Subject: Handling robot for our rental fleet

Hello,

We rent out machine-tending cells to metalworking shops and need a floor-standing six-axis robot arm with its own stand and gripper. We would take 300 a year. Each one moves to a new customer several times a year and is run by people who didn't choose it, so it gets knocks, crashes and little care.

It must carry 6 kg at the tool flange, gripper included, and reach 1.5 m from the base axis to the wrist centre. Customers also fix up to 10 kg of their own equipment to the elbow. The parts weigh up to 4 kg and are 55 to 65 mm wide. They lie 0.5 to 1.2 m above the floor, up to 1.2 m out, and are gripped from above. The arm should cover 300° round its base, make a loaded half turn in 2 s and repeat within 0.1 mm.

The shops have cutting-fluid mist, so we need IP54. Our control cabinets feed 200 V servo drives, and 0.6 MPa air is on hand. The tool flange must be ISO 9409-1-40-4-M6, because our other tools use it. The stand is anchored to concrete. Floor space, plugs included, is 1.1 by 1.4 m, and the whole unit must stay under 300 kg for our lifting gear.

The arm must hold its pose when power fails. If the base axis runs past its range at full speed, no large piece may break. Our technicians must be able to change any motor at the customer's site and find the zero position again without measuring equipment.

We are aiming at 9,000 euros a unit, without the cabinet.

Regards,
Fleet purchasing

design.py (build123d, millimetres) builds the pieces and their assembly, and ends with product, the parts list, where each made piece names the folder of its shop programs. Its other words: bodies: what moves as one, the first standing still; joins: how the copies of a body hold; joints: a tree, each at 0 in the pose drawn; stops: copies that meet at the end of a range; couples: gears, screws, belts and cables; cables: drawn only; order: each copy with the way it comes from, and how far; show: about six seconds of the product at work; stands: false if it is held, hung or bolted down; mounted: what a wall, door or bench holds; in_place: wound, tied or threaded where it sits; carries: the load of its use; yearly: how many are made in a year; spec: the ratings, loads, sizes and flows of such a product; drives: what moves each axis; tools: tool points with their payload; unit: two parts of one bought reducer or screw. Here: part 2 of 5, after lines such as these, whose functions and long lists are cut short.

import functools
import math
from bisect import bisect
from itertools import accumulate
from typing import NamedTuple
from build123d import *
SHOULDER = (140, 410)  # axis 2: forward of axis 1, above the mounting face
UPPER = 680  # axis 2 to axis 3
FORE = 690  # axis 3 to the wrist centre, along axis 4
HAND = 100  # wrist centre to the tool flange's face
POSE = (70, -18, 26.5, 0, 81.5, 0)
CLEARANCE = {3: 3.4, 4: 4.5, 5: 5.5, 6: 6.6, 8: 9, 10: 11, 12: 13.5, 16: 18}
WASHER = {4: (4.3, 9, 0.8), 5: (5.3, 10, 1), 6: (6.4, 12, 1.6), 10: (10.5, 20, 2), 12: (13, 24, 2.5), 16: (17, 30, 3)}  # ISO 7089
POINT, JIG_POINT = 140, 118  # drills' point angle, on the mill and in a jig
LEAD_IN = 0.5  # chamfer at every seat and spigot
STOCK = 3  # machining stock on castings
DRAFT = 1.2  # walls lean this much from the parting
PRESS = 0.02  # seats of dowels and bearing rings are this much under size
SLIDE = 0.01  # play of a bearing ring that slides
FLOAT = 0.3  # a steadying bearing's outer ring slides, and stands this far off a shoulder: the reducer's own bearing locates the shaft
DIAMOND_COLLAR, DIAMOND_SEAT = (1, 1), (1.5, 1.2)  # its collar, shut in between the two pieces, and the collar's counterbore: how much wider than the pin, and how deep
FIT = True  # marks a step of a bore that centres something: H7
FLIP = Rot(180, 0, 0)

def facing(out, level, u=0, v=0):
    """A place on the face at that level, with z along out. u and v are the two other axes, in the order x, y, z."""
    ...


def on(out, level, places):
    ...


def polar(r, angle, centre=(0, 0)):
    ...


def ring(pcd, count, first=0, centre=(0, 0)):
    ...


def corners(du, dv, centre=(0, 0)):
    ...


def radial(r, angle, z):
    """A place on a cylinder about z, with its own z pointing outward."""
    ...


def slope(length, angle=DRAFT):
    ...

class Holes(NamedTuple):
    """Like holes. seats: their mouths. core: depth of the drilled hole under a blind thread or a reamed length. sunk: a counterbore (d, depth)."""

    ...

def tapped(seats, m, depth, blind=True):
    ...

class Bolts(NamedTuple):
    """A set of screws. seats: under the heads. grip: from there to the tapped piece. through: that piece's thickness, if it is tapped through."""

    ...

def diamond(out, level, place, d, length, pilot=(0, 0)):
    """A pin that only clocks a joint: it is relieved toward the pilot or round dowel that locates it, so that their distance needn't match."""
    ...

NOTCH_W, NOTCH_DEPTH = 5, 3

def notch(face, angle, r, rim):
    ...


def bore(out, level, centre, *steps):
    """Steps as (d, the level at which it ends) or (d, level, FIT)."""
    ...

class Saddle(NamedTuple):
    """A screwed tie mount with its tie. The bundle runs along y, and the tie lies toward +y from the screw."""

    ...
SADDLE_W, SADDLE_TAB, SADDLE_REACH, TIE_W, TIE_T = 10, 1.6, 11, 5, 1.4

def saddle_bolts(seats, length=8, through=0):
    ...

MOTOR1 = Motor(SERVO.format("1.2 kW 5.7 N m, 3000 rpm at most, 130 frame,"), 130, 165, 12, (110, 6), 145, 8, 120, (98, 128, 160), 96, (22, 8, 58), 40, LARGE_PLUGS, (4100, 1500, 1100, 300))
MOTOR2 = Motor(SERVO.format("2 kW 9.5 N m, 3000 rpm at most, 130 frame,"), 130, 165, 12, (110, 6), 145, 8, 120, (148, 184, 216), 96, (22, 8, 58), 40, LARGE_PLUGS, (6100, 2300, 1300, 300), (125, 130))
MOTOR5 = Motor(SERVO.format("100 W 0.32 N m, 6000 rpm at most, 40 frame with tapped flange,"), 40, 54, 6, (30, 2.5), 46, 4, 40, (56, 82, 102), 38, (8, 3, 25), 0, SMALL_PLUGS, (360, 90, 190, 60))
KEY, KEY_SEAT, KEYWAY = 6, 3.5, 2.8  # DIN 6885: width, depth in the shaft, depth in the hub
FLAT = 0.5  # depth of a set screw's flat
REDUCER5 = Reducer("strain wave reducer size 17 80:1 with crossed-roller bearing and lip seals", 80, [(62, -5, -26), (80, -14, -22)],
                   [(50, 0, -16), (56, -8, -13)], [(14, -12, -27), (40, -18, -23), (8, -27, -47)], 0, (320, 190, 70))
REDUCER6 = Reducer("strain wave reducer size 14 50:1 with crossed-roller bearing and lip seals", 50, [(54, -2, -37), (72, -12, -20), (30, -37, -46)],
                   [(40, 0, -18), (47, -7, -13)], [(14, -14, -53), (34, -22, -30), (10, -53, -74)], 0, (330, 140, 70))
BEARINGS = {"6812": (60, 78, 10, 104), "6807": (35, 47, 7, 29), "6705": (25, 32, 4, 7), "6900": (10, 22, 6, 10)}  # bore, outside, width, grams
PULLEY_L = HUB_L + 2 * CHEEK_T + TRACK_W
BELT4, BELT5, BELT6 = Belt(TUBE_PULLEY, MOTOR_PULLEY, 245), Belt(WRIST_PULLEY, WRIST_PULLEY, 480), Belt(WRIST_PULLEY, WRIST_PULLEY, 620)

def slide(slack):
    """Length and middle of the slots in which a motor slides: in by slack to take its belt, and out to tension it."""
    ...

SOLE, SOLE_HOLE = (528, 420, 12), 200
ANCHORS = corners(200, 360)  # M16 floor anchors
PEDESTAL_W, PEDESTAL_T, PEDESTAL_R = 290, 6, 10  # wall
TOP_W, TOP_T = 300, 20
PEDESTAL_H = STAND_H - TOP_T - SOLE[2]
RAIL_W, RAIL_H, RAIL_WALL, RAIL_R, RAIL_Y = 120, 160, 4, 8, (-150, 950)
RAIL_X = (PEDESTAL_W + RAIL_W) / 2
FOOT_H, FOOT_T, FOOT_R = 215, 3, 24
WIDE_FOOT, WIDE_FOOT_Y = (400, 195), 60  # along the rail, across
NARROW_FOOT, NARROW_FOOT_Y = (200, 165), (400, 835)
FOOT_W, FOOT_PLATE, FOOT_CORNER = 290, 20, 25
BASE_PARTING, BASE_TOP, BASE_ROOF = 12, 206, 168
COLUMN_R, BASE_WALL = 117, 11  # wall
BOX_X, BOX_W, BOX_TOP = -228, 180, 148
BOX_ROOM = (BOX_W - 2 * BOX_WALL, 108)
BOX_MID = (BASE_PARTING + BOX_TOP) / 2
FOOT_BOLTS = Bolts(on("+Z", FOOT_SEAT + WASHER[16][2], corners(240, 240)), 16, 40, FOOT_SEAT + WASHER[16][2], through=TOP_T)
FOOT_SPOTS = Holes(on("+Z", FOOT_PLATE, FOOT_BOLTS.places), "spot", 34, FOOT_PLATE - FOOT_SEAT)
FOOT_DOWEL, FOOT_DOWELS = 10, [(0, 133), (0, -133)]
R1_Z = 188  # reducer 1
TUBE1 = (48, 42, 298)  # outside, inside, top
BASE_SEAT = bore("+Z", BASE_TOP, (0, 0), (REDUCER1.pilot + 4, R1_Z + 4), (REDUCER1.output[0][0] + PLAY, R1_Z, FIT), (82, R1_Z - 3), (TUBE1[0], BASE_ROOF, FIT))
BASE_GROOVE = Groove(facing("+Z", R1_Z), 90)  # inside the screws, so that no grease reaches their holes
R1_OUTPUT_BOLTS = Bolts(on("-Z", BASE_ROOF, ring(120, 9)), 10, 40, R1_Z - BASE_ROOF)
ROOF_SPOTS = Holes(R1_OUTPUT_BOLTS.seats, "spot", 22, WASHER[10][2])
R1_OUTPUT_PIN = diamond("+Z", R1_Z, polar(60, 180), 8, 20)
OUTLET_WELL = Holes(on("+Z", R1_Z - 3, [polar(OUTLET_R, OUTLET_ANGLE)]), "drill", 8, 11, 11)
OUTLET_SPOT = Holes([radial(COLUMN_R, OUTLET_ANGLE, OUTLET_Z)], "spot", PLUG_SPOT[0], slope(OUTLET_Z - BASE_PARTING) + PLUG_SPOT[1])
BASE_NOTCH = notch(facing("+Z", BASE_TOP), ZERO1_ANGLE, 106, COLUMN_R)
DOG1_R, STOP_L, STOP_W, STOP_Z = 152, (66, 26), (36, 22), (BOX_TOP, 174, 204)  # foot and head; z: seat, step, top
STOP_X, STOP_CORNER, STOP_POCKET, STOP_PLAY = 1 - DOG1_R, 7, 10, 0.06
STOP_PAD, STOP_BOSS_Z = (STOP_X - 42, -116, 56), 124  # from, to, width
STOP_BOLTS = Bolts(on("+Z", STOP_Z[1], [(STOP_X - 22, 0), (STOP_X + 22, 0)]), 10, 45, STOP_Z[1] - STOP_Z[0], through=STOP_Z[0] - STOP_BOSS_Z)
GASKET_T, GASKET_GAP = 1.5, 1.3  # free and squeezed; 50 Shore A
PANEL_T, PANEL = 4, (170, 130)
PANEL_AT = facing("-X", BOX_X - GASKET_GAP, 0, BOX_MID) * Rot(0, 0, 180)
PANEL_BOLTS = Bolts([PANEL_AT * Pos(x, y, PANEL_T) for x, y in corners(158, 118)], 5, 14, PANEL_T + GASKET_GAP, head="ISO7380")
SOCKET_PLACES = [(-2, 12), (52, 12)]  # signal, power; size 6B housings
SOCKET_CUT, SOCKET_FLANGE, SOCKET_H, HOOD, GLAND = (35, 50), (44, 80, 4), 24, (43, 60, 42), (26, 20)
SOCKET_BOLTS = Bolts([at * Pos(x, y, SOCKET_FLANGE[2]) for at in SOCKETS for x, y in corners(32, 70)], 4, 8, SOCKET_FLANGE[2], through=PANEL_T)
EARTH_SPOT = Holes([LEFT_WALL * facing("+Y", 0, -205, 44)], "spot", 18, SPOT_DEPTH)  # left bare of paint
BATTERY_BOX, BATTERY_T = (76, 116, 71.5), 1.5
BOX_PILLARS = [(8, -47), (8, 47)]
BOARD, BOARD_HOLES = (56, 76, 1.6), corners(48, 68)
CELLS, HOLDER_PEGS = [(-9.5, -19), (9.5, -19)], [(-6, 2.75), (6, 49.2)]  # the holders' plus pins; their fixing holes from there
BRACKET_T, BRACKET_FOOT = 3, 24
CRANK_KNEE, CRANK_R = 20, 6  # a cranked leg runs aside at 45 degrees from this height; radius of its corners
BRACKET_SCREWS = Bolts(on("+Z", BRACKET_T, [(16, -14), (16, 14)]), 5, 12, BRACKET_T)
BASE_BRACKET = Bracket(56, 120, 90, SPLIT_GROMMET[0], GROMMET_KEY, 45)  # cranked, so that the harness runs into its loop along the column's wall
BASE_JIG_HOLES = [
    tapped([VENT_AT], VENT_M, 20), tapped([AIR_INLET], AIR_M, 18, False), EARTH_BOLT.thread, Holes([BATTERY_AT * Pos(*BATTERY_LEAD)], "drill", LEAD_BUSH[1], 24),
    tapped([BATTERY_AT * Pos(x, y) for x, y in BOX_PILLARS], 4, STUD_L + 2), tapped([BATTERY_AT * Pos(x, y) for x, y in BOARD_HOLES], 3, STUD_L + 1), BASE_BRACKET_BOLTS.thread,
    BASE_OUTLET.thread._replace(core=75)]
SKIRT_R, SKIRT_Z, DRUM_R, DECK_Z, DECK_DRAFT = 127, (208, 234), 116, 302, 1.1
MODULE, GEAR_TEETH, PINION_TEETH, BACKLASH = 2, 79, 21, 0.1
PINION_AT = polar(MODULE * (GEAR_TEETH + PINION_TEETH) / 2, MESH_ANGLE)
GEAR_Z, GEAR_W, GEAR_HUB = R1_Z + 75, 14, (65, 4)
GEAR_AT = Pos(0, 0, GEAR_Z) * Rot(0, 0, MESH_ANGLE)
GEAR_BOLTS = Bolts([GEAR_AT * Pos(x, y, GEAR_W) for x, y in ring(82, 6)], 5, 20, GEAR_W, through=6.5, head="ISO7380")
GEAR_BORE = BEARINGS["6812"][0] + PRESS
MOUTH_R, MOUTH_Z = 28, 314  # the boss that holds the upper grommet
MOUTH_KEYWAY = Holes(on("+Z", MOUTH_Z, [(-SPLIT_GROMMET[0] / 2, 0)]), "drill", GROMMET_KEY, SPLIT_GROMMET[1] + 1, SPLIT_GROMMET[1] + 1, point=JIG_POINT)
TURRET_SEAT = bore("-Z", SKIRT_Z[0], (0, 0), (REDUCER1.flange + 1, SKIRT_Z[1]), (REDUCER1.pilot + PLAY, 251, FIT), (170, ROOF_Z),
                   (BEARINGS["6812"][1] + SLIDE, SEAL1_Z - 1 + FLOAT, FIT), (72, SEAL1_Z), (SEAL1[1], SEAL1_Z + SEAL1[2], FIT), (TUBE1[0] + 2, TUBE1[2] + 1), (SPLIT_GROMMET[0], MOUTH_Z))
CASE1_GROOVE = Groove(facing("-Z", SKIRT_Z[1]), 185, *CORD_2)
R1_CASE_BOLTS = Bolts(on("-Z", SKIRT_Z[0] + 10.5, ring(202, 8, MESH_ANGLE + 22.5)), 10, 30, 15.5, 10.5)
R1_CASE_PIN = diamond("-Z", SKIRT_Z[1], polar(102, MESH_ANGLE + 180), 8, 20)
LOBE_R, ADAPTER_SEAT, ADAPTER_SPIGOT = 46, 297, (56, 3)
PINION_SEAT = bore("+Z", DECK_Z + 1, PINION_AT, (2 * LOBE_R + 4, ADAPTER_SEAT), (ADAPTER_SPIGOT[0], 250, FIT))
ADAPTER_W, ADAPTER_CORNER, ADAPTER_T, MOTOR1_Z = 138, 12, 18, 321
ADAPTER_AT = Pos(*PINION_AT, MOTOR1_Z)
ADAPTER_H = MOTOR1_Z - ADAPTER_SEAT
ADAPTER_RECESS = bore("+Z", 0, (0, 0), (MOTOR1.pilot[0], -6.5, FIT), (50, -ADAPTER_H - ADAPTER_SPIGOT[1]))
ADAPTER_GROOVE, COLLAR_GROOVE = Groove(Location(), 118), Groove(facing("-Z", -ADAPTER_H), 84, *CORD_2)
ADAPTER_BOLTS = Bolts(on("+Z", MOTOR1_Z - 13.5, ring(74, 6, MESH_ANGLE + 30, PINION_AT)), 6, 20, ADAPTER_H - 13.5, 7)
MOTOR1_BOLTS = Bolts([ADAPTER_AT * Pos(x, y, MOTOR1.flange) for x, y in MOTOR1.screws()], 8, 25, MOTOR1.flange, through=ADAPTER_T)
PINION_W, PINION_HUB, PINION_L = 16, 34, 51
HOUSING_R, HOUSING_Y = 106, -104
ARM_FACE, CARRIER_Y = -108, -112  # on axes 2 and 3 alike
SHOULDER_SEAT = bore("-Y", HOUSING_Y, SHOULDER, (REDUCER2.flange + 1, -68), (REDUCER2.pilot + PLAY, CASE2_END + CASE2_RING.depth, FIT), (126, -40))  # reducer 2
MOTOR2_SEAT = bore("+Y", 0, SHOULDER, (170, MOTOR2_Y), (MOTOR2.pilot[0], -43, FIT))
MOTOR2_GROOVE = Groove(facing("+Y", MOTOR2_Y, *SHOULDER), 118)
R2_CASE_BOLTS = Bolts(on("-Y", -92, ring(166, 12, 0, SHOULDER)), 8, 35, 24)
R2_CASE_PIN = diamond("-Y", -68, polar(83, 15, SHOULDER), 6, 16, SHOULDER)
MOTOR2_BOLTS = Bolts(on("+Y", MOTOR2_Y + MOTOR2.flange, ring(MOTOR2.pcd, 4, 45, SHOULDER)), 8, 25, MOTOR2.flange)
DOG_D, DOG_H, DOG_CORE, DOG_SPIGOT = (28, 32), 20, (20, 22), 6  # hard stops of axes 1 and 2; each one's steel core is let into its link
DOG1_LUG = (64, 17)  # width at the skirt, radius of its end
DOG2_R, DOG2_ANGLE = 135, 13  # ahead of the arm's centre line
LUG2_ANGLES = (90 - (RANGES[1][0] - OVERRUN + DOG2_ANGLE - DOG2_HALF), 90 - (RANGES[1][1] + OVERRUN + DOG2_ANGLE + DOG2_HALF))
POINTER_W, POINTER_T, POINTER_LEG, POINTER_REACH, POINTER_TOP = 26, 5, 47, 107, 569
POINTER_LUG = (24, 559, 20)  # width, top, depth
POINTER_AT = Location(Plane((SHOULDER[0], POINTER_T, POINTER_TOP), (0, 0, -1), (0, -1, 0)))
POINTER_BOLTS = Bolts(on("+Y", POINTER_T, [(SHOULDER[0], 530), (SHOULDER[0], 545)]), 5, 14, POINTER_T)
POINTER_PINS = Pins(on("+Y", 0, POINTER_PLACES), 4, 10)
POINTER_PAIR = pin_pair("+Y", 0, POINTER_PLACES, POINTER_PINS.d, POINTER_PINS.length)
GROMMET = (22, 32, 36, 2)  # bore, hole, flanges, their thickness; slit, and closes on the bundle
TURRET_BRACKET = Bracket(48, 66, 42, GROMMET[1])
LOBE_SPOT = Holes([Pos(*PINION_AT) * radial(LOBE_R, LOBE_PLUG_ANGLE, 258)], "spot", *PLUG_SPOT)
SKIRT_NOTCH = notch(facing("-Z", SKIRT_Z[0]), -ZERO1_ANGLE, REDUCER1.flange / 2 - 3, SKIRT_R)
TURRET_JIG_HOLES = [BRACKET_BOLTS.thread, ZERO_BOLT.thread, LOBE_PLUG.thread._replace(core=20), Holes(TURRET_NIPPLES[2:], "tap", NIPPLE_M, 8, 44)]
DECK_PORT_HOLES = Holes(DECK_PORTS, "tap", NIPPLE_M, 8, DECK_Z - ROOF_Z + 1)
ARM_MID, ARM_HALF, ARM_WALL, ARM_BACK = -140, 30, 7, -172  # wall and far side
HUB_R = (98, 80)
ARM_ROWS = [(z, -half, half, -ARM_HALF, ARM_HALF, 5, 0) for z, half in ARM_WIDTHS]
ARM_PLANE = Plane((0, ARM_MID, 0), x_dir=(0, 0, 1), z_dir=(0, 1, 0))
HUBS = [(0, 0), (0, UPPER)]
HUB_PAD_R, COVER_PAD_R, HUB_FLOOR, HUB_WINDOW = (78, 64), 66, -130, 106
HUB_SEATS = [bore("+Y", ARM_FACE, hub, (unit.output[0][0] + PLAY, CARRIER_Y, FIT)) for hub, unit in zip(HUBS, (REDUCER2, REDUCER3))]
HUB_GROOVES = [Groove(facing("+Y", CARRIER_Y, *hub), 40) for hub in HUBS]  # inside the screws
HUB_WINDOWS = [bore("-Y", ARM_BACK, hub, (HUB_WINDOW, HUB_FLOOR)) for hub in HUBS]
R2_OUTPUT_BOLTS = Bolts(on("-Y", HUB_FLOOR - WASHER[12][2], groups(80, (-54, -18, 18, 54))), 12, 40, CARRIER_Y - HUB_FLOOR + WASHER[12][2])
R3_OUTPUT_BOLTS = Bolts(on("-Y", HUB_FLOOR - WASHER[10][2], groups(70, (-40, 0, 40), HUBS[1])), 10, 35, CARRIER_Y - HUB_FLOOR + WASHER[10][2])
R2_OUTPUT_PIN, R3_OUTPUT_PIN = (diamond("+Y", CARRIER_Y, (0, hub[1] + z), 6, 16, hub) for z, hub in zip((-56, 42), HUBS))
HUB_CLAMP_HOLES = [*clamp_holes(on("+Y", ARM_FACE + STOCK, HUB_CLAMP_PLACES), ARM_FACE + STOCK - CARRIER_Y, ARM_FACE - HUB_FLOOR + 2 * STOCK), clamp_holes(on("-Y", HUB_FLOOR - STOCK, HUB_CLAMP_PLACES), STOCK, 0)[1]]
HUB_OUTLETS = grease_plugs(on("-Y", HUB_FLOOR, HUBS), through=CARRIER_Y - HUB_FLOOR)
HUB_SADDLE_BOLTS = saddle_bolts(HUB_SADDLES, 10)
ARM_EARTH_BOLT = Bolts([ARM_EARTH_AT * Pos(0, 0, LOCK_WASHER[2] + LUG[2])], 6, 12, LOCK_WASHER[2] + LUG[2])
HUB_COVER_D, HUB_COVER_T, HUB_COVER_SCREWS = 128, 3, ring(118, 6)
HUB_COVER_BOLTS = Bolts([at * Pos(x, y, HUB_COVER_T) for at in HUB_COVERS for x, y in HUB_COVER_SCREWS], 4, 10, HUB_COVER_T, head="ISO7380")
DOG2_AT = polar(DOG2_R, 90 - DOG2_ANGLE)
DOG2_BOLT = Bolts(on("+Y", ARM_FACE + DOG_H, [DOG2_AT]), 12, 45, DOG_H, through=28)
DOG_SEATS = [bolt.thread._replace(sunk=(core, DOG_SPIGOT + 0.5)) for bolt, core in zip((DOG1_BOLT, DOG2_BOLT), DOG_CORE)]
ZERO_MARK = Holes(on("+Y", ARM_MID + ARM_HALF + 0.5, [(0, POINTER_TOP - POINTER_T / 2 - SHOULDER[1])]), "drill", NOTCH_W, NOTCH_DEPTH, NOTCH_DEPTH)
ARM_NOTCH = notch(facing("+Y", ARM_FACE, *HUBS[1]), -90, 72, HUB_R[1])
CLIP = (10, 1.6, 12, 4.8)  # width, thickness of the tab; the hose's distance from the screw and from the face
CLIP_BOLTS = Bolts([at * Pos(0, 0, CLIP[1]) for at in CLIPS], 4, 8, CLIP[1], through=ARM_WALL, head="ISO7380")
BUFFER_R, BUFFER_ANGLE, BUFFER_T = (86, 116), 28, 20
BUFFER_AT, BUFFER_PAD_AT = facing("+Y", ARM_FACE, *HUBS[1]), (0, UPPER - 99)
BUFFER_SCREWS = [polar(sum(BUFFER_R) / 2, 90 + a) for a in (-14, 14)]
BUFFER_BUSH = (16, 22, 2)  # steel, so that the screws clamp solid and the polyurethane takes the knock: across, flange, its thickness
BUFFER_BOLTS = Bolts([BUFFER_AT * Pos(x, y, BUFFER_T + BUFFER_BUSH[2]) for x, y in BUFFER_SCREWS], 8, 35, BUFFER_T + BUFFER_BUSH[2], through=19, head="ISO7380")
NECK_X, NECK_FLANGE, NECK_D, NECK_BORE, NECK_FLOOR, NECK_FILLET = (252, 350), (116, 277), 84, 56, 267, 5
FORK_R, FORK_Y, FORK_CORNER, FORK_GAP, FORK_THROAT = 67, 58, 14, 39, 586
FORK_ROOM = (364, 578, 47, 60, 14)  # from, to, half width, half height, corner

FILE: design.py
FORK_BACK_FACE = bore("+X", FORK_ROOM[0] + 1, (0, 0), (86, FORK_ROOM[0] - 2))  # the washers' seat, cut through the neck's hole
FORK_BOLTS = Bolts(on("+X", FORK_ROOM[0] - 2 + WASHER[6][2], ring(72, 6, 30)), 6, 25, FORK_ROOM[0] - 2 + WASHER[6][2] - NECK_X[1])  # tightened to 10 N m
LINE_SADDLE = Saddle(11.5, 10)  # hold the gripper's lead and hose
FORK_SADDLES = [facing("-Z", -FORK_R, x, -28) * Rot(0, 0, -90) for x in (400, 560)]
FORK_SADDLE_BOLTS = saddle_bolts(FORK_SADDLES, through=FORK_R - FORK_ROOM[3])
LID, LID_T = (76, 112), 2
LID_AT = facing("+X", FORK_THROAT)
LID_BOLTS = Bolts([LID_AT * Pos(x, y, LID_T) for x, y in corners(44, 100)], 4, 8, LID_T, through=FORK_THROAT - FORK_ROOM[1], head="ISO7380")
R5_Y, WRIST_HALF = 34, 37
R5_AT = facing("-Y", R5_Y, FORE, 0)
LEFT_CHEEK_SEAT = bore("+Y", FORK_Y, (FORE, 0), (REDUCER5.flange + 1, R5_Y + 14), (REDUCER5.pilot, FORK_GAP, FIT))
RIGHT_CHEEK_SEAT = bore("-Y", -FORK_Y, (FORE, 0), (BEARINGS["6812"][1] + SLIDE, BEARINGS["6812"][2] + 2 * FLOAT - FORK_Y, FIT), (73, -FORK_GAP))
R5_CASE_BOLTS = Bolts(on("+Y", R5_Y + 22, ring(71, 8, 22.5, (FORE, 0))), 4, 16, 8, through=R5_Y + 14 - FORK_GAP)
R5_CASE_PIN = diamond("+Y", R5_Y + 14, (FORE + 35.5, 0), 4, 12, (FORE, 0))
ZERO5_R = 58  # with the left cover off, a 4 mm pin goes through the cheek into the wrist
CHEEK_ZERO_HOLE = Holes(on("+Y", FORK_Y, [(FORE + ZERO5_R, 0)]), "ream", 4, FORK_Y - FORK_GAP)
SIDES = [facing("+Y", FORK_Y, FORE, 0), facing("-Y", -FORK_Y, FORE, 0)]  # on the bend axis: left, right
RETAINER, RETAINER_SCREWS = (96, 73, 2), ring(87, 4, 45)
RETAINER_BOLTS = Bolts([SIDES[1] * Pos(x, y, RETAINER[2]) for x, y in RETAINER_SCREWS], 4, 10, RETAINER[2], head="ISO7380")
BELT_CENTRES, WRIST_SLIDE = (BELT5.centres, BELT6.centres), slide(6)
WRIST_MOTORS = [side * Pos(-centres, 0) for side, centres in zip(SIDES, BELT_CENTRES)]
MOTOR_PLATE, MOTOR_PLATE_SLOTS = (60, 92, 3), corners(36, 80)
MOTOR_PLATE_BOLTS = [Bolts([at * Pos(x, y, MOTOR_PLATE[2] + WASHER[4][2]) for x, y in MOTOR_PLATE_SLOTS], 4, 12, MOTOR_PLATE[2] + WASHER[4][2], through=FORK_Y - FORK_ROOM[2]) for at in WRIST_MOTORS]
MOTOR5_BOLTS = [Bolts([at * Pos(x, y, MOTOR_PLATE[2]) for x, y in MOTOR5.screws(2)], 4, 8, MOTOR_PLATE[2], through=MOTOR5.flange) for at in WRIST_MOTORS]
PULLEY_Z = MOTOR_PLATE[2]
COVER_REAR, COVER_R, COVER_FLANGE, COVER_H, COVER_WALL = NECK_X[1] + 1 - FORE, FORK_R - 0.5, 4, 31, 4
COVER_OUTLINE = (COVER_REAR, COVER_R, FORK_CORNER - 3)
DOME_R, DOME_TAPER, DOME_REAR = 57, 24, (COVER_REAR + 14, COVER_REAR + 52)
COVER_SCREW_R = 61.5
COVER_SCREWS = [*[(x, s * COVER_SCREW_R) for x in (-290, -205, -120, -35) for s in (1, -1)], *[polar(COVER_SCREW_R, a) for a in (40, -40)], *[(COVER_REAR + 6.5, s * 22) for s in (1, -1)]]
COVER_BOLTS = [Bolts([side * Pos(x, y, GASKET_GAP + COVER_FLANGE) for x, y in COVER_SCREWS], 4, 12, GASKET_GAP + COVER_FLANGE) for side in SIDES]

# ---------------------------------------------------------------- wrist

WRIST_SHOULDER, WRIST_NOSE, GEAR_ROOM = 42, 66, 38
R6_X = 86
R6_AT = facing("+X", R6_X)
WRIST_LEFT_SEAT = bore("+Y", WRIST_HALF, (0, 0), (REDUCER5.output[0][0], R5_Y, FIT))
WRIST_RIGHT_SEAT = bore("-Y", -WRIST_HALF, (0, 0), (GEAR_ROOM, 26, FIT))
WRIST_NOSE_SEAT = bore("+X", WRIST_NOSE, (0, 0), (REDUCER6.pilot, 48, FIT), (GEAR_ROOM - 2, 0))
R5_OUTPUT_BOLTS = Bolts(on("-Y", 26, ring(27, 6)), 4, 16, R5_Y - 26)
R6_CASE_BOLTS = Bolts(on("+X", R6_X - 12, ring(63, 6, 15)), 4, 16, 8)
R5_OUTPUT_PIN, R6_CASE_PIN, R6_OUTPUT_PIN = diamond("+Y", R5_Y, (21, 0), 4, 10), diamond("+X", WRIST_NOSE, polar(31.5, 225), 4, 12), diamond("-X", R6_X, (-16, 0), 3, 10)
WRIST_ZERO_HOLE = Holes(on("+Y", WRIST_HALF, [(ZERO5_R, 0)]), "ream", 4, 6, 7.5)
WRIST_NOTCH = notch(facing("+X", WRIST_NOSE), 90, 33, REDUCER6.flange / 2)
TRUNNION_AT = facing("-Y", -WRIST_HALF)
TRUNNION_L, TRUNNION_D, TRUNNION_SPIGOT = FORK_Y - WRIST_HALF, 65, 4
TRUNNION_BOLTS = Bolts([TRUNNION_AT * Pos(x, y, TRUNNION_L - 4.5) for x, y in ring(48, 4, 45)], 4, 25, TRUNNION_L - 4.5, 4.5)
MITRE_MODULE, MITRE_TEETH, MITRE_FACE, MITRE_BACK, MITRE_HUB, MITRE_BORE, MITRE_SCREW = 1.5, 20, 6, 30, 25, 10, (4, 8, 25)
CROSS_AT = facing("-Y", 0) * Rot(0, 0, POSE[4])
INPUT6_TURN = Rot(0, 0, 180 / MITRE_TEETH - POSE[4])
MITRES = [CROSS_AT, facing("+X", 0) * INPUT6_TURN]
MITRE_SEAT = radial(MITRE_BORE / 2 - FLAT + MITRE_SCREW[1], 0, MITRE_SCREW[2])
SHIM = (10.1, 13.5, 3)  # sets the mitre gears' backlash
CROSS_SHAFT = (12, FORK_Y + PULLEY_Z - 0.5, FORK_Y + PULLEY_Z + PULLEY_L)  # inner end, step, outer end
CROSS_D = BEARINGS["6900"][0] + PRESS / 2
CROSS_BEARINGS = (MITRE_BACK + SHIM[2], FORK_Y - BEARINGS["6900"][2])
FLANGE_D, FLANGE_RECESS, FLANGE_PCD, FLANGE_DOWEL, FLANGE_SPIGOT = 50, (25, 6), 40, 6, (11, 2)  # ISO 9409-1-40-4-M6
FLANGE_BOLTS = Bolts(on("+X", HAND - FLANGE_RECESS[1] - 3.5, ring(18, 8, 22.5)), 3, 10, HAND - FLANGE_RECESS[1] - 3.5 - R6_X, 3.5)
FLANGE_DOWEL_HOLE = Holes(on("+X", HAND, [(FLANGE_PCD / 2, 0)]), "ream", FLANGE_DOWEL, HAND - R6_X)
FLANGE_NOTCH = notch(facing("+X", HAND), 90, 23.5, FLANGE_D / 2)

# ---------------------------------------------------------------- gripper bar

SPACER_AT, SPACER = facing("+X", HAND), (54, 20, 3)  # across, height, spigot
BAR_AT = SPACER_AT * Pos(0, 0, SPACER[1])
BAR_T, BAR_W, BAR_X, BAR_SLOT = 8, 56, (-60, 280), (170, 44, 22)
BAR_BOLTS = Bolts([BAR_AT * Pos(x, y, BAR_T) for x, y in ring(FLANGE_PCD, 4, 45)], 6, 40, BAR_T + SPACER[1], through=HAND - R6_X)
GRIPPER, GRIPPER_X, JAW, JAW_GAP, JAW_STROKE = (100, 44, 46), 72, (16, 24, 18), 44, 11  # close to axis 6, which holds the load's moment
SYNC_R = 4  # the pinion between the jaws' racks
GRIPPER_AT = BAR_AT * Pos(GRIPPER_X, 0, BAR_T)
GRIPPER_BOLTS = Bolts([BAR_AT * Pos(x, y) * FLIP for x, y in corners(64, 28, (GRIPPER_X, 0))], 5, 16, BAR_T)
JAWS = [GRIPPER_AT, GRIPPER_AT * Rot(0, 0, 180)]
FINGER, FINGER_PAD = (26, 42, 5), (22, 22, 2)
FINGER_AT = Location(Plane((JAW_GAP / 2 + JAW[0], 0, GRIPPER[2] + 3), (0, 1, 0), (1, 0, 0)))
FINGER_SCREWS = [(-6, 7), (6, 7)]
FINGER_PAD_AT = FINGER_AT * Pos(0, FINGER[1] - 2 - FINGER_PAD[1] / 2, -FINGER_PAD[2])
FINGER_BOLTS = Bolts([FINGER_AT * Pos(x, y, FINGER[2]) for x, y in FINGER_SCREWS], 4, 12, FINGER[2])
VALVE, VALVE_X = (62, 44, 34), 246
VALVE_AT = BAR_AT * Pos(VALVE_X, 0) * FLIP
VALVE_BOLTS = Bolts([BAR_AT * Pos(VALVE_X + x, 0, BAR_T) for x in (-20, 20)], 4, 16, BAR_T)
FITTINGS = [*[GRIPPER_AT * facing("-Y", -GRIPPER[1] / 2, x, 12) for x in (-14, 14)], *[VALVE_AT * facing("+Y", VALVE[1] / 2, x, 17) for x in (-18, 0, 18)]]
FITTING_L = 18
PILOT_D, PILOT_Y = 4, 13  # the hose that opens the gripper's non-return valve, and how far its mouths stand from the main ones
VALVE_SOCKET = VALVE_AT * facing("-X", -VALVE[0] / 2, 0, 17)
BAR_SADDLE = BAR_AT * Pos(-48, SADDLE_REACH) * FLIP
BAR_SADDLE_BOLT = saddle_bolts([BAR_SADDLE], through=BAR_T)


# ================================================================ ways of building


def turned(profile):
    """The solid that a profile of (r, z) sweeps about z."""
    return Solid.revolve(Face(Wire.make_polygon([(r, 0, z) for r, z in profile])), 360, Axis.Z)


def half_section(profile, *fillets):
    """A profile of (r, z) as a sketch to revolve about z; fillets: (index of the corner, radius)."""
    with BuildSketch(Plane.XZ) as sketch:
        Polygon(*profile, align=None)
        for index, radius in fillets:
            fillet(sketch.vertices().sort_by_distance(profile[index])[0], radius)
    return sketch.sketch


def rounds(steps, grow=0.0):
    """One solid of rounds (d, from, to) about z."""
    first, *others = [Solid.make_cylinder(d / 2 + grow, abs(b - a) + 2 * grow, Plane.XY.offset(min(a, b) - grow)) for d, a, b in steps]
    return first.fuse(*others).clean() if others else first


def core(bore, count):
    """The core for the first steps of a bore, with round edges and draft on its print."""
    steps = bore.cored(count)
    profile = [(0, steps[0][1]), (steps[0][0] / 2 - slope(steps[0][1], 2), steps[0][1]), (steps[0][0] / 2, STOCK)]
    for (d, _, end), (next_d, _, _) in zip(steps, [*steps[1:], (0, 0, 0)]):
        profile += [(d / 2, end), (next_d / 2, end)]
    with BuildPart() as part:
        revolve(half_section(profile, *[(k, STOCK) for k in range(3, len(profile), 2)]), Axis.Z)
    return bore.at * part.solid()


def block(x0, x1, y0, y1, z0, z1):
    return Solid.make_box(x1 - x0, y1 - y0, z1 - z0, Plane((x0, y0, z0)))


def outline(points, radius):
    """A polygon with round corners."""
    with BuildSketch() as sketch:
        Polygon(*points, align=None)
        fillet(sketch.vertices(), radius)
    return sketch.sketch


def rectangle(width, height, radius, centre=(0, 0)):
    return outline(corners(width, height, centre), radius)


def disc(radius, centre=(0, 0)):
    return Pos(*centre) * Face(Wire.make_circle(radius))


def drafted(sketch, height, edge=0.0, draft=DRAFT):
    """The sketch drawn up from the parting with draft, its top edge rounded."""
    face = sketch.face()
    with BuildPart() as part:
        extrude(face if face.normal_at().Z > 0 else -face, height, taper=draft)
        if edge:
            fillet(part.edges().group_by(Axis.Z)[-1], edge)
    return part.solid()


def sideways(sketch, y0, y1, edge=0.0, draft=DRAFT, parting=0.0):
    """An outline in x and z, drawn with draft from the parting at y to y0 and to y1."""
    halves = [Plane.XZ * drafted(sketch, parting - y0, edge, draft)] if y0 < parting else []
    halves += [(Plane.XZ * drafted(sketch, y1 - parting, edge, draft)).mirror(Plane.XZ)] if y1 > parting else []
    return Pos(0, parting, 0) * (halves[0].fuse(halves[1]) if halves[1:] else halves[0])


def cut(*features):
    """Takes holes, bores and grooves out of the piece that is being built."""
    tools = [place * tool for feature in features for tool in [turned(feature.profile())] for place in getattr(feature, "seats", None) or [feature.at]]
    add(tools, mode=Mode.SUBTRACT)


def mark(*notches):
    """Cuts zero marks into the piece that is being built."""
    end = rounds([(NOTCH_W, 0, -NOTCH_DEPTH)])
    add([each.at * tool for each in notches for tool in (end, block(0, each.length + 1, -NOTCH_W / 2, NOTCH_W / 2, -NOTCH_DEPTH, 0))], mode=Mode.SUBTRACT)


def blend(piece, feature, radius, where=lambda edge: True):
    """Adds a feature to the casting that is being built, and rounds the inside corners that it makes."""
    add(feature)
    fillet([edge for edge in piece.edges(Select.NEW) if where(edge)], radius)


def upright(edge):
    return edge.geom_type == GeomType.LINE and edge.bounding_box().size.Z > 30


def face_off(out, level):
    """Takes the stock off a face of the piece that is being built."""
    add(facing(out, level) * block(-1000, 1000, -1000, 1000, 0, 100), mode=Mode.SUBTRACT)


def flat(d, z0, z1):
    """What a set screw's flat takes off a shaft of that diameter, on its +x side."""
    return block(d / 2 - FLAT, d / 2 + 1, -d / 2, d / 2, z0, z1)


def spigot(d, z, way, size=LEAD_IN):
    """The two points of a lead-in at the end z of a round that lies toward way."""
    return [(d / 2 - size, z), (d / 2, z + way * size)]


def mouth(d, z, way, size=LEAD_IN):
    """The same for a bore."""
    return [(d / 2 + size, z), (d / 2, z + way * size)]


def bent(points, thickness, radius, width):
    """A strip whose outer face runs through points (x, z), turning left at each; it lies about y = 0."""
    ways = [(Vector(*b) - Vector(*a)).normalized() for a, b in zip(points, points[1:])]
    lefts = [Vector(-way.Y, way.X) * thickness for way in ways]
    shifts = [lefts[0], *[a + b for a, b in zip(lefts, lefts[1:])], lefts[-1]]
    inner = [tuple(Vector(*point) + shift)[:2] for point, shift in zip(points, shifts)]
    count = len(points)
    fillets = [(k, radius + thickness) for k in range(1, count - 1)] + [(count + k, radius) for k in range(1, count - 1)]
    with BuildPart() as strip:
        extrude(half_section([*points, *inner[::-1]], *fillets), width / 2, both=True)
    return strip.solid()


def channel(span, leg, thickness, radius, width):
    return bent([(-span / 2, leg), (-span / 2, 0), (span / 2, 0), (span / 2, leg)], thickness, radius, width)


def involute(teeth, module, r):
    """Half of a tooth's angle at radius r, in degrees; 20 degrees pressure angle."""
    base = module * teeth / 2 * math.cos(math.radians(20))
    roll = lambda angle: math.tan(angle) - angle
    return math.degrees((math.pi / 2 - BACKLASH / module) / teeth + roll(math.radians(20)) - roll(math.acos(min(base / r, 1))))


def gear_outline(teeth):
    """Spur teeth, with one on +x."""
    pitch = MODULE * teeth / 2
    root, start, tip, step = pitch - 1.25 * MODULE, pitch - 0.9 * MODULE, pitch + MODULE, 360 / teeth
    flank = [(r, involute(teeth, MODULE, r)) for r in (start + (tip - start) * k / 5 for k in range(6))]
    edges = []
    for mid in (k * step for k in range(teeth)):
        rising, falling = [polar(r, mid - a) for r, a in flank], [polar(r, mid + a) for r, a in flank[::-1]]
        edges += [Edge.make_spline([Vector(*p) for p in rising]), Edge.make_three_point_arc(rising[-1], polar(tip, mid), falling[0]), Edge.make_spline([Vector(*p) for p in falling]),
                  Edge.make_three_point_arc(falling[-1], polar(root, mid + step / 2), polar(start, mid + step - flank[0][1]))]
    return Face(Wire(edges))


def section(x, y0, y1, z0, z1, n, mid, slope, side):
    """The outline across X at x: y0 to y1 wide at height mid, z0 to z1 high. n: 2 an ellipse, 3 full, 6 nearly square; (above, below) if they differ. Both halves lean in from mid by slope, the draft."""
    y, half, edges = (y0 + y1) / 2, (y1 - y0) / 2, []
    for high, power in zip((z1 - mid, z0 - mid), n if isinstance(n, tuple) else (n, n)):
        if abs(high) < 1e-6:
            edges.append(Edge.make_line((x, y1, mid), (x, y0, mid)))
            continue
        lean = min(slope * abs(high), 0.6 * half)
        turns = [k * math.pi / 400 for k in range(401)]
        rise = [abs(math.sin(t)) ** (2 / power) if 0 < k < 400 else 0 for k, t in enumerate(turns)]
        fine = [Vector(x, y + (half - lean * r) * math.copysign(abs(math.cos(t)) ** (2 / power), math.cos(t)), mid + high * r) for t, r in zip(turns, rise)]
        run = [0, *accumulate((b - a).length for a, b in zip(fine, fine[1:]))]
        spots = [(bisect(run, s := run[-1] * k / 12) - 1, s) for k in range(1, 12)]
        points = [fine[0], *(fine[i] + (fine[i + 1] - fine[i]) * ((s - run[i]) / (run[i + 1] - run[i])) for i, s in spots), fine[-1]]
        ways = [Vector(0, -lean, way * high).normalized() * (run[-1] / 12) for way in (1, -1)]
        edges.append(Edge.make_spline(points, ways, parameters=list(range(13)), scale=False))
    return Wire([edges[side < 0], Edge.make_line((x, y0, mid), (x, y1, mid))] if side else edges)


def rounded(s, depth, how):
    """Rows that close the end s over depth: a "dome", a barrel about "y" or "z" (which narrows at its tip, for draft), or "flat" with an edge of that radius."""
    x, y0, y1, z0, z1, n, mid = s
    y, out = (y0 + y1) / 2, []
    for f in (0.12, 0.2, 0.3, 0.4, 0.5, 0.6, 0.7, 0.8, 0.87, 0.93, 0.97, 0.99, 1):
        fy, fz = {"dome": (f, f), "y": (1, f), "z": (f, 1 - (1 - f) ** 4 * 1.3), "flat": (1, 1)}[how]
        edge = abs(depth) * (1 - f) * (how == "flat")
        out.append((x + depth * (1 - math.sqrt(1 - f * f)), y + (y0 - y) * fy + edge, y + (y1 - y) * fy - edge, mid + (z0 - mid) * fz + edge, mid + (z1 - mid) * fz - edge, n, mid))
    return out


def even(rows):
    """Rows at even steps, on curves that pass through the given ones and never overshoot them: a loft through uneven sections bulges."""
    flat = [(*r[:5], *(r[5] if isinstance(r[5], tuple) else (r[5], r[5])), r[6]) for r in rows]
    steps = [math.hypot(b[0] - a[0], max(abs(v - u) for u, v in zip(a[1:5], b[1:5]))) for a, b in zip(flat, flat[1:])]
    rates = [[(v - u) / h for u, v in zip(a, b)] for a, b, h in zip(flat, flat[1:], steps)]
    slopes = [rates[0], *([2 * p * q / (p + q) if p * q > 0 else 0 for p, q in zip(a, b)] for a, b in zip(rates, rates[1:])), rates[-1]]
    out, count = [], min(max(round(sum(steps) / 15), 20), 40)
    for i in range(count):
        s, k = i * sum(steps) / (count - 1), 0
        while k < len(steps) - 1 and s > steps[k]:
            s, k = s - steps[k], k + 1
        t, h = s / steps[k], steps[k]
        r = [(1 + 2 * t) * (1 - t) ** 2 * a + t * (1 - t) ** 2 * h * p + t * t * (3 - 2 * t) * b + t * t * (t - 1) * h * q for a, b, p, q in zip(flat[k], flat[k + 1], slopes[k], slopes[k + 1])]
        out.append((*r[:5], (r[5], r[6]), r[7]))
    return out


def laid(rows, wall, start, end, past):
    rows = [(*r[:5], r[5] if len(r) > 5 else 2.5, r[6] if len(r) > 6 else (r[3] + r[4]) / 2) for r in rows]
    if wall:
        slope = lambda k, i: (rows[min(k + 1, len(rows) - 1)][i] - rows[max(k - 1, 0)][i]) / (rows[min(k + 1, len(rows) - 1)][0] - rows[max(k - 1, 0)][0])
        rows = [(r[0], *(r[i] + wall * math.hypot(1, slope(k, i)) * (1 if i % 2 else -1) for i in range(1, 5)), *r[5:]) for k, r in enumerate(rows)]
    for way, how in ((1, start), (-1, end)):
        first, rest = (rows[0], rows[1:]) if way > 0 else (rows[-1], rows[-2::-1])
        first = (first[0] + way * (wall if how else -past * bool(wall)), *first[1:])
        rows = ((rounded(first, way * max(how[0] - wall, 1), how[1]) if how else [first]) + rest)[::way]
    return even(rows)


def body(rows, wall=0.0, start=None, end=None, side=0, past=1.0, draft=1.5, at=Plane.XY):
    """A smooth solid along X through rows (x, y0, y1, z0, z1, n, mid); n and mid may be left off; mid = z0 (a flat bottom) is for solid bodies with square or dome ends only.
    start, end: (depth, "dome", "y", "z" or "flat") closes that end inside the first or last x, round or with an edge radius, and the next row lies further in than depth; None cuts it square and leaves it open.
    With wall: the room inside, which runs past an open end. side: 1 or -1 gives only what lies above or below mid; a room then reaches 1 past it, so that a half shell is the one less the other. at: where X, Y and Z lie."""
    rows = [(*r[:6], r[6] - side * bool(wall)) for r in laid(rows, wall, start, end, past)]
    near = [(rows[max(k - 1, 0)], rows[min(k + 1, len(rows) - 1)]) for k in range(len(rows))]
    steep = [min(math.hypot(1, max(abs(b[1] - a[1]), abs(b[2] - a[2])) / (b[0] - a[0])), 4) for a, b in near]
    return Solid.make_loft([at * section(*r, math.tan(math.radians(draft)) * s, side) for r, s in zip(rows, steep)])


# ================================================================ stand


def make_sole_plate():
    with BuildPart() as plate:
        with BuildSketch():
            RectangleRounded(*SOLE[:2], 15)
            with Locations(*ANCHORS):
                Circle(CLEARANCE[16] / 2, mode=Mode.SUBTRACT)
            Circle(SOLE_HOLE / 2, mode=Mode.SUBTRACT)
        extrude(amount=SOLE[2])
    return plate.part


def make_pedestal_half():
    with BuildPart() as half:
        add(channel(PEDESTAL_W, PEDESTAL_W / 2, PEDESTAL_T, PEDESTAL_R, PEDESTAL_H))
    return half.part


TOP_PLATE_HOLES = [tapped(on("+Z", TOP_T, FOOT_BOLTS.places), 16, TOP_T, False), Holes(on("+Z", TOP_T, FOOT_DOWELS), "ream", FOOT_DOWEL - PRESS, TOP_T),
                   Holes(on("+Z", TOP_T, FOOT_DOWELS[1:]), "drill", FOOT_DOWEL + DIAMOND_SEAT[0], DIAMOND_SEAT[1], DIAMOND_SEAT[1], point=JIG_POINT)]


def make_top_plate():
    with BuildPart() as plate:
        with BuildSketch():
            RectangleRounded(TOP_W, TOP_W, FOOT_CORNER - 5)
        extrude(amount=TOP_T)
        cut(*TOP_PLATE_HOLES)
    return plate.part


def box_tube(length):
    with BuildPart() as tube:
        with BuildSketch():
            RectangleRounded(RAIL_W, RAIL_H, RAIL_R)
            RectangleRounded(RAIL_W - 2 * RAIL_WALL, RAIL_H - 2 * RAIL_WALL, RAIL_R - RAIL_WALL, mode=Mode.SUBTRACT)
        extrude(amount=length / 2, both=True)
    return tube.part


def make_rail():
    return box_tube(RAIL_Y[1] - RAIL_Y[0])


def make_cross_tube():
    return box_tube(PEDESTAL_W)


def make_wide_foot():
    with BuildPart() as foot:
        add(channel(WIDE_FOOT[0], FOOT_H, FOOT_T, FOOT_R, WIDE_FOOT[1]))
    return foot.part


def make_narrow_foot():
    with BuildPart() as foot:
        add(channel(NARROW_FOOT[0], FOOT_H, FOOT_T, FOOT_R, NARROW_FOOT[1]))
    return foot.part


def foot_place(side, y, foot):
    return Pos(side * (RAIL_X + RAIL_W / 2 + foot[1] / 2), y, FOOT_H) * Rot(0, 0, 90) * FLIP


# ================================================================ base


def column_r(z):
    return COLUMN_R - slope(z - BASE_PARTING)


@functools.cache
def base_skin():
    """The outside as cast: foot, column and connector box."""
    top, box_rear, parting = BASE_TOP + STOCK, BOX_X - 2 * STOCK, Pos(0, 0, BASE_PARTING)
    foot = rectangle(FOOT_W, FOOT_W, FOOT_CORNER)
    box = drafted(rectangle(-box_rear - 40, BOX_W, 5, (box_rear / 2 - 20, 0)), BOX_TOP - BASE_PARTING, 4)
    pad = drafted(rectangle(100, STOP_PAD[2], 6, (STOP_PAD[0] + 50, 0)), STOP_POCKET + STOCK + 1, draft=5)
    with BuildPart() as skin:
        revolve(half_section([(0, BASE_PARTING), (COLUMN_R, BASE_PARTING), (column_r(top), top), (0, top)]), Axis.Z)
        blend(skin, parting * box, 5, lambda edge: edge.center().Z > FOOT_PLATE)
        blend(skin, parting * drafted(foot, FOOT_PLATE - BASE_PARTING, 2), 6, lambda edge: abs(edge.center().Z - FOOT_PLATE) < 0.01)
        blend(skin, Pos(0, 0, BOX_TOP - 1) * pad, 2)
        add(parting * drafted(foot, BASE_PARTING + STOCK).mirror(Plane.XY))
    return skin.solid()


@functools.cache
def base_room():
    """The core: the column's inside, the connector box and the hole for the cable tube."""
    with BuildPart() as room:
        window = [(y - math.copysign(slope(z - BASE_PARTING), y), z) for y, z in corners(*BOX_ROOM, (0, BOX_MID))]
        extrude(Plane.YZ.offset(BOX_X - 4 * STOCK) * outline(window, 14), -BOX_X - 40, dir=(1, 0, 0))
        add(Pos(0, 0, BOX_TOP) * FLIP * drafted(rectangle(120, STOP_PAD[2], 12, (STOP_PAD[0] + 60, 0)), BOX_TOP - STOP_BOSS_Z, 4, 15), mode=Mode.SUBTRACT)
        revolve(half_section([(0, -4 * STOCK), (COLUMN_R - BASE_WALL, -4 * STOCK), (column_r(BASE_ROOF) - BASE_WALL, BASE_ROOF), (0, BASE_ROOF)], (2, 8)), Axis.Z)
        add([core(BASE_SEAT, 2), rounds([(TUBE1[0] - 2 * STOCK, BASE_ROOF - 1, BASE_TOP)])])
    return room.solid()

BASE_HOLES = [Holes(on("-Z", 0, FOOT_BOLTS.places), "drill", CLEARANCE[16], FOOT_PLATE), Holes(on("-Z", 0, FOOT_DOWELS), "ream", FOOT_DOWEL, FOOT_PLATE),
              Holes(on("+Z", R1_Z, R1_OUTPUT_BOLTS.places), "drill", CLEARANCE[10], R1_OUTPUT_BOLTS.grip), R1_OUTPUT_PIN.tight(), OUTLET_WELL, STOP_BOLTS.thread, PANEL_BOLTS.thread]


def stop_outline(step, play=0.0):
    return rectangle(STOP_L[step] + play, STOP_W[step] + play, (STOP_CORNER, 3)[step] + play / 2, (STOP_X, 0))


def make_base():
    with BuildPart() as base:
        add(base_skin())
        add(base_room(), mode=Mode.SUBTRACT)
        face_off("-Z", 0)
        face_off("+Z", BASE_TOP)
        face_off("-X", BOX_X)
        add(block(STOP_PAD[0] - 1, STOP_PAD[1], -STOP_PAD[2], STOP_PAD[2], STOP_Z[0] + STOP_POCKET, STOP_Z[1]), mode=Mode.SUBTRACT)
        extrude(Pos(0, 0, STOP_Z[0]) * stop_outline(0, STOP_PLAY), STOP_POCKET, dir=(0, 0, 1), mode=Mode.SUBTRACT)
        cut(BASE_SEAT, BASE_GROOVE, FOOT_SPOTS, ROOF_SPOTS, EARTH_SPOT, OUTLET_SPOT)
        cut(*BASE_HOLES, *BASE_JIG_HOLES)
        mark(BASE_NOTCH)
    return base.part


def make_stop_block():
    with BuildPart() as stop:
        for step, top in enumerate(STOP_Z[1:]):
            extrude(Pos(0, 0, STOP_Z[0]) * stop_outline(step), top - STOP_Z[0], dir=(0, 0, 1))
        cut(STOP_BOLTS.clearance)
    return stop.part


CABLE_TUBE_1 = [*spigot(TUBE1[0] - 0.04, BASE_ROOF, 1), (TUBE1[0] / 2 - 0.02, TUBE1[2] - 2), (TUBE1[0] / 2 - 0.8, TUBE1[2]), *mouth(TUBE1[1], TUBE1[2], -1), *mouth(TUBE1[1], BASE_ROOF, 1)[::-1]]


def make_axis_1_cable_tube():
    with BuildPart() as tube:
        revolve(half_section(CABLE_TUBE_1), Axis.Z)
    return tube.part


def panel_outline():
    with BuildSketch() as sketch:
        RectangleRounded(*PANEL, 5)
        with Locations(*PANEL_BOLTS.within(PANEL_AT).places):
            Circle(CLEARANCE[5] / 2, mode=Mode.SUBTRACT)
    return sketch.sketch


def make_connector_plate():
    with BuildPart() as plate:
        with BuildSketch():
            add(panel_outline())
            with Locations(*SOCKET_PLACES):
                RectangleRounded(*SOCKET_CUT, 2, mode=Mode.SUBTRACT)
        extrude(amount=PANEL_T)
        cut(SOCKET_BOLTS.within(PANEL_AT).thread)
    return plate.part


def make_connector_gasket():
    with BuildPart() as gasket:
        with BuildSketch():
            add(panel_outline())
            RectangleRounded(*BOX_ROOM, 14, mode=Mode.SUBTRACT)
        extrude(amount=GASKET_T)
    return gasket.part


def make_battery_box():
    """A tray, open toward +z."""
    width, height, depth = BATTERY_BOX
    with BuildPart() as box:
        add(channel(width, depth, BATTERY_T, BATTERY_T, height - 4 * BATTERY_T))
        add(channel(height, depth, BATTERY_T, BATTERY_T, width - 4 * BATTERY_T), rotation=(0, 0, 90))
        cut(Holes(on("-Z", 0, BOX_PILLARS), "drill", CLEARANCE[4], BATTERY_T))
    return box.part


def make_battery_board():
    with BuildPart() as board:
        with BuildSketch():
            Rectangle(*BOARD[:2])
            with Locations(*BOARD_HOLES):
                Circle(1.6, mode=Mode.SUBTRACT)
            with Locations(*CELLS), Locations(*HOLDER_PEGS):
                Circle(1.3, mode=Mode.SUBTRACT)
        extrude(amount=BOARD[2])
    return board.part


# ================================================================ turret


def shoulder_outline():
    """The shoulder housing from the side, with its pedestal and the two lugs that stop axis 2."""
    rear, front = LUG2_ANGLES
    reach = DOG2_R + 10
    with BuildSketch() as sketch:
        with Locations(SHOULDER):
            Circle(HOUSING_R)
        Polygon((38, 240), (104, 240), polar(reach + 6, front, SHOULDER), SHOULDER, polar(reach, rear, SHOULDER), polar(reach, rear + 8, SHOULDER), (38, 384), align=None)
        fillet(sketch.vertices(), 6)
    return sketch.sketch


def dog_lug(low):
    """It tapers from the skirt to a round end."""
    root, end = DOG1_LUG
    with BuildPart() as lug:
        with BuildSketch(Plane.XY.offset(low)):
            with Locations((DOG1_R, 0)):
                Circle(end)
            Polygon((DRUM_R - 10, -root / 2), polar(end, -70, (DOG1_R, 0)), polar(end, 70, (DOG1_R, 0)), (DRUM_R - 10, root / 2), align=None)
        extrude(amount=SKIRT_Z[1] - low + 1)
        add(sideways(rectangle(200, 100, 4, (DOG1_R, SKIRT_Z[1] - 50)), -root, root), mode=Mode.INTERSECT)
    return lug.solid()


@functools.cache
def turret_skin():
    low, high = SKIRT_Z[0] - 3 * STOCK, DECK_Z + STOCK
    with BuildPart() as skin:
        revolve(half_section([(0, low), (SKIRT_R, low), (SKIRT_R, SKIRT_Z[1] - 3), (DRUM_R, SKIRT_Z[1] + 2), (DRUM_R, high), (0, high)], (2, 4), (3, 5)), Axis.Z)
        blend(skin, Pos(*PINION_AT) * turned([(0, SKIRT_Z[1] - 10), (LOBE_R - 8, SKIRT_Z[1] - 2), (LOBE_R, SKIRT_Z[1] + 8), (LOBE_R, high), (0, high)]), 12, upright)
        add(dog_lug(low))
        add(sideways(rectangle(400, DECK_Z - SKIRT_Z[0] + 2 * STOCK, 4, (0, (DECK_Z + SKIRT_Z[0]) / 2 - STOCK)), -160, 160, draft=DECK_DRAFT), mode=Mode.INTERSECT)
        add(rounds([(2 * MOUTH_R, DECK_Z - 5, MOUTH_Z + 1)]) & sideways(rectangle(100, 40, 4, (0, MOUTH_Z - 20)), -40, 40, draft=DECK_DRAFT))
        blend(skin, sideways(shoulder_outline(), HOUSING_Y - STOCK, STOCK), 10, upright)
        blend(skin, sideways(rectangle(POINTER_LUG[0], 60, 5, (SHOULDER[0], POINTER_LUG[1] - 30)), -POINTER_LUG[2], STOCK), 6)
    return skin.solid()


@functools.cache
def turret_rooms():
    """Two cores: the gear chamber and the shoulder's bore."""
    through = MOTOR2_SEAT.at * rounds([(MOTOR2.pilot[0] - 2 * STOCK, -10, -60)])
    return [core(TURRET_SEAT, 3), through.fuse(core(SHOULDER_SEAT, 3), core(MOTOR2_SEAT, 1)).clean()]


TURRET_HOLES = [R1_CASE_BOLTS.thread, R1_CASE_PIN.tight(), DOG_SEATS[0], ADAPTER_BOLTS.thread, R2_CASE_BOLTS.thread, R2_CASE_PIN.tight(), MOTOR2_BOLTS.thread, POINTER_BOLTS.thread,
                *[pins.tight() for pins in POINTER_PAIR]]
COLLAR_SILL = DECK_Z + 2  # the shoulder's faces are milled above this height
FACE_MILL_R, FACE_START = 31.5, 55  # on the motor's side the cut begins this far ahead of axis 1, clear of the grommet's boss


def make_turret():
    with BuildPart() as turret:
        add(turret_skin())
        add(turret_rooms(), mode=Mode.SUBTRACT)
        face_off("-Z", SKIRT_Z[0])
        add([block(-20, 300, HOUSING_Y - 20, HOUSING_Y, COLLAR_SILL, 600), block(-20, 300, 0, 20, COLLAR_SILL + FACE_MILL_R, 600)], mode=Mode.SUBTRACT)
        extrude(Plane.XZ * rectangle(300, 300, FACE_MILL_R, (FACE_START - FACE_MILL_R + 150, COLLAR_SILL + 150)), 20, dir=(0, 1, 0), mode=Mode.SUBTRACT)
        cut(TURRET_SEAT, PINION_SEAT, SHOULDER_SEAT, MOTOR2_SEAT, MOTOR2_GROOVE, CASE1_GROOVE, LOBE_SPOT)
        cut(*TURRET_HOLES, *TURRET_JIG_HOLES, DECK_PORT_HOLES, MOUTH_KEYWAY)
        mark(SKIRT_NOTCH)
    return turret.part


HUB_FILLET = (2, 1)  # in both gears' profiles


def gear_blank(grind=0.0):
    d, top = GEAR_BORE - 2 * grind, GEAR_W + GEAR_HUB[1]
    tip = MODULE * (GEAR_TEETH + 2) / 2
    return [(tip, 0), (tip, GEAR_W), (GEAR_HUB[0] / 2, GEAR_W), (GEAR_HUB[0] / 2, top), *mouth(d, top, -1, LEAD_IN + grind), *mouth(d, 0, 1, LEAD_IN + grind)[::-1]]


GEAR_LIGHTENING = Holes(on("+Z", GEAR_W, ring(118, 6, 30)), "drill", 22, GEAR_W)


def make_centre_gear():
    with BuildPart() as gear:
        revolve(half_section(gear_blank(), HUB_FILLET), Axis.Z)
        extrude(gear_outline(GEAR_TEETH), GEAR_W + GEAR_HUB[1], dir=(0, 0, 1), mode=Mode.INTERSECT)
        cut(GEAR_BOLTS.within(GEAR_AT).clearance, GEAR_LIGHTENING)
    return gear.part


def pinion_blank(grind=0.0):
    d, tip = MOTOR1.shaft[0] - 2 * grind, MODULE * (PINION_TEETH + 2) / 2
    return [(tip, 0), (tip, PINION_W), (PINION_HUB / 2, PINION_W), *spigot(PINION_HUB, PINION_L, -1)[::-1], *mouth(d, PINION_L, -1, LEAD_IN + grind), *mouth(d, 0, 1, LEAD_IN + grind)[::-1]]


def keyway(d, z0, z1):
    return block(0, d / 2 + KEYWAY, -KEY / 2, KEY / 2, z0, z1)


def make_pinion():
    with BuildPart() as pinion:
        revolve(half_section(pinion_blank(), HUB_FILLET), Axis.Z)
        extrude(gear_outline(PINION_TEETH), PINION_L, dir=(0, 0, 1), mode=Mode.INTERSECT)
        add(keyway(MOTOR1.shaft[0], 0, PINION_L), mode=Mode.SUBTRACT)
    return pinion.part


ADAPTER_HOLES = [ADAPTER_BOLTS.within(ADAPTER_AT).clearance, MOTOR1_BOLTS.within(ADAPTER_AT).thread]


def make_motor_adapter():
    end = -ADAPTER_H - ADAPTER_SPIGOT[1]
    with BuildPart() as adapter:
        extrude(rectangle(ADAPTER_W, ADAPTER_W, ADAPTER_CORNER), ADAPTER_T, dir=(0, 0, -1))
        revolve(half_section([(0, -ADAPTER_T), (LOBE_R, -ADAPTER_T), (LOBE_R, -ADAPTER_H), (ADAPTER_SPIGOT[0] / 2 - 0.01, -ADAPTER_H), *spigot(ADAPTER_SPIGOT[0] - 0.02, end, 1)[::-1], (0, end)]), Axis.Z)
        cut(ADAPTER_RECESS, ADAPTER_GROOVE, COLLAR_GROOVE, *ADAPTER_HOLES)
    return adapter.part


POINTER_NOTCH = (NOTCH_W, 8)  # at axis 2's zero a pin that lies in it enters the hole in the arm
POINTER_PIN_HOLES = POINTER_PINS.within(POINTER_AT).sliding(POINTER_T)


def make_zero_pointer():
    with BuildPart() as pointer:
        add(bent([(0, POINTER_REACH), (0, 0), (POINTER_LEG, 0)], POINTER_T, POINTER_T, POINTER_W))
        add(block(-1, POINTER_T + 1, -POINTER_NOTCH[0] / 2, POINTER_NOTCH[0] / 2, POINTER_REACH - POINTER_NOTCH[1], POINTER_REACH), mode=Mode.SUBTRACT)
        cut(POINTER_BOLTS.within(POINTER_AT).clearance, POINTER_PIN_HOLES)
    return pointer.part


def crank_outline(size):
    """A leg's cranked end as it lies in the flat, with its height along -x."""
    half, crank = size.width / 2, size.crank
    with BuildSketch() as sketch:
        Polygon((-size.straight, -half), (-size.straight, half), (crank - size.height, half), (-size.height, half - crank),
                (-size.height, -half - crank), (-CRANK_KNEE - crank, -half - crank), (-CRANK_KNEE, -half), align=None)
        fillet(sketch.vertices().sort_by(Axis.X)[:-2], CRANK_R)
    return sketch.sketch


def bracket(size):
    with BuildPart() as angle:
        add(bent([(0, size.straight), (0, 0), (BRACKET_FOOT, 0)], BRACKET_T, BRACKET_T, size.width))
        if size.crank:
            extrude(Rot(0, 90, 0) * crank_outline(size), BRACKET_T, dir=(1, 0, 0))
        cut(BRACKET_SCREWS.clearance, Holes([facing("-X", 0, -size.crank, size.eye)], "drill", size.hole, BRACKET_T))
        if size.key:
            cut(Holes([facing("-X", 0, -size.crank, size.eye - size.hole / 2)], "drill", size.key, BRACKET_T))
    return angle.part


def make_harness_bracket():
    return bracket(TURRET_BRACKET)


def make_base_bracket():
    return bracket(BASE_BRACKET)


# ================================================================ upper arm


def buffer_outline():
    with BuildSketch() as sketch:
        Circle(BUFFER_R[1])
        Circle(BUFFER_R[0], mode=Mode.SUBTRACT)
        Polygon((0, 0), polar(200, 90 - BUFFER_ANGLE), polar(200, 90 + BUFFER_ANGLE), align=None, mode=Mode.INTERSECT)
        fillet(sketch.vertices(), 4)
    return sketch.sketch


def arm_pads():
    """Outlines of the pads on the inner face: both hubs, the dog, the buffer and the zero mark of axis 3."""
    return [*[disc(r, hub) for r, hub in zip(HUB_PAD_R, HUBS)], disc(DOG_D[1] / 2 + 4, DOG2_AT), rectangle(76, 30, 10, BUFFER_PAD_AT), rectangle(20, 30, 4, (0, UPPER + HUB_R[1] - 17))]


@functools.cache
def arm_skin():
    with BuildPart() as skin:
        add(body(ARM_ROWS, start=(HUB_R[0], "z"), end=(HUB_R[1], "z"), at=ARM_PLANE))
        add([sideways(pad, ARM_MID + 5, ARM_FACE + STOCK, parting=ARM_MID + 5, draft=2) for pad in arm_pads()])
        add([sideways(disc(COVER_PAD_R + 1, hub), ARM_BACK - STOCK, ARM_MID - 5, parting=ARM_MID - 5, draft=2) for hub in HUBS])
    return skin.solid()


@functools.cache
def arm_room():
    """One core from hub to hub, which leaves bosses behind the pads and round the two windows."""
    with BuildPart() as room:
        add(body(ARM_ROWS, ARM_WALL, start=(HUB_R[0], "z"), end=(HUB_R[1], "z"), at=ARM_PLANE))
        floors = (HUB_FLOOR - STOCK, HUB_FLOOR - STOCK, ARM_FACE - DOG2_BOLT.through, -125)
        add([sideways(pad, floor, ARM_FACE, parting=ARM_FACE, draft=8) for pad, floor in zip(arm_pads(), floors)], mode=Mode.SUBTRACT)
        add([sideways(disc(COVER_PAD_R + 1, hub), ARM_BACK, ARM_BACK + 13, parting=ARM_BACK, draft=8) for hub in HUBS], mode=Mode.SUBTRACT)
        add([window.at * rounds([(HUB_WINDOW - 2 * STOCK, 4 * STOCK, -25)]) for window in HUB_WINDOWS])
    return room.solid()


ARM_HOLES = [*[Holes([seat * FLIP for seat in bolts.lowered(bolts.grip)], "drill", CLEARANCE[bolts.m], bolts.grip) for bolts in (R2_OUTPUT_BOLTS, R3_OUTPUT_BOLTS)],
             DOG_SEATS[1], BUFFER_BOLTS.thread, HUB_COVER_BOLTS.thread, HUB_OUTLETS.thread, HUB_SADDLE_BOLTS.thread, ARM_EARTH_BOLT.thread,
             tapped(CLIP_BOLTS.lowered(CLIP[1] - 0.5), CLIP_BOLTS.m, ARM_WALL + 1.5, False), ZERO_MARK]
ARM_PIN_HOLES = [R2_OUTPUT_PIN.tight(), R3_OUTPUT_PIN.tight()]


def make_upper_arm():
    with BuildPart() as arm:
        add(arm_skin())
        add(arm_room(), mode=Mode.SUBTRACT)
        face_off("+Y", ARM_FACE)
        face_off("-Y", ARM_BACK)
        cut(*HUB_SEATS, *HUB_GROOVES, *HUB_WINDOWS)
        cut(*ARM_HOLES, *ARM_PIN_HOLES, *HUB_CLAMP_HOLES)
        mark(ARM_NOTCH)
    return arm.part


def make_hub_cover():
    with BuildPart() as cover:
        with BuildSketch():
            Circle(HUB_COVER_D / 2)
            Circle(GROMMET[1] / 2, mode=Mode.SUBTRACT)
            with Locations(*HUB_COVER_SCREWS):
                Circle(CLEARANCE[4] / 2, mode=Mode.SUBTRACT)
        extrude(amount=HUB_COVER_T)
    return cover.part


BUFFER_HOLES = Holes(on("+Z", BUFFER_T, BUFFER_SCREWS), "drill", BUFFER_BUSH[0], BUFFER_T)
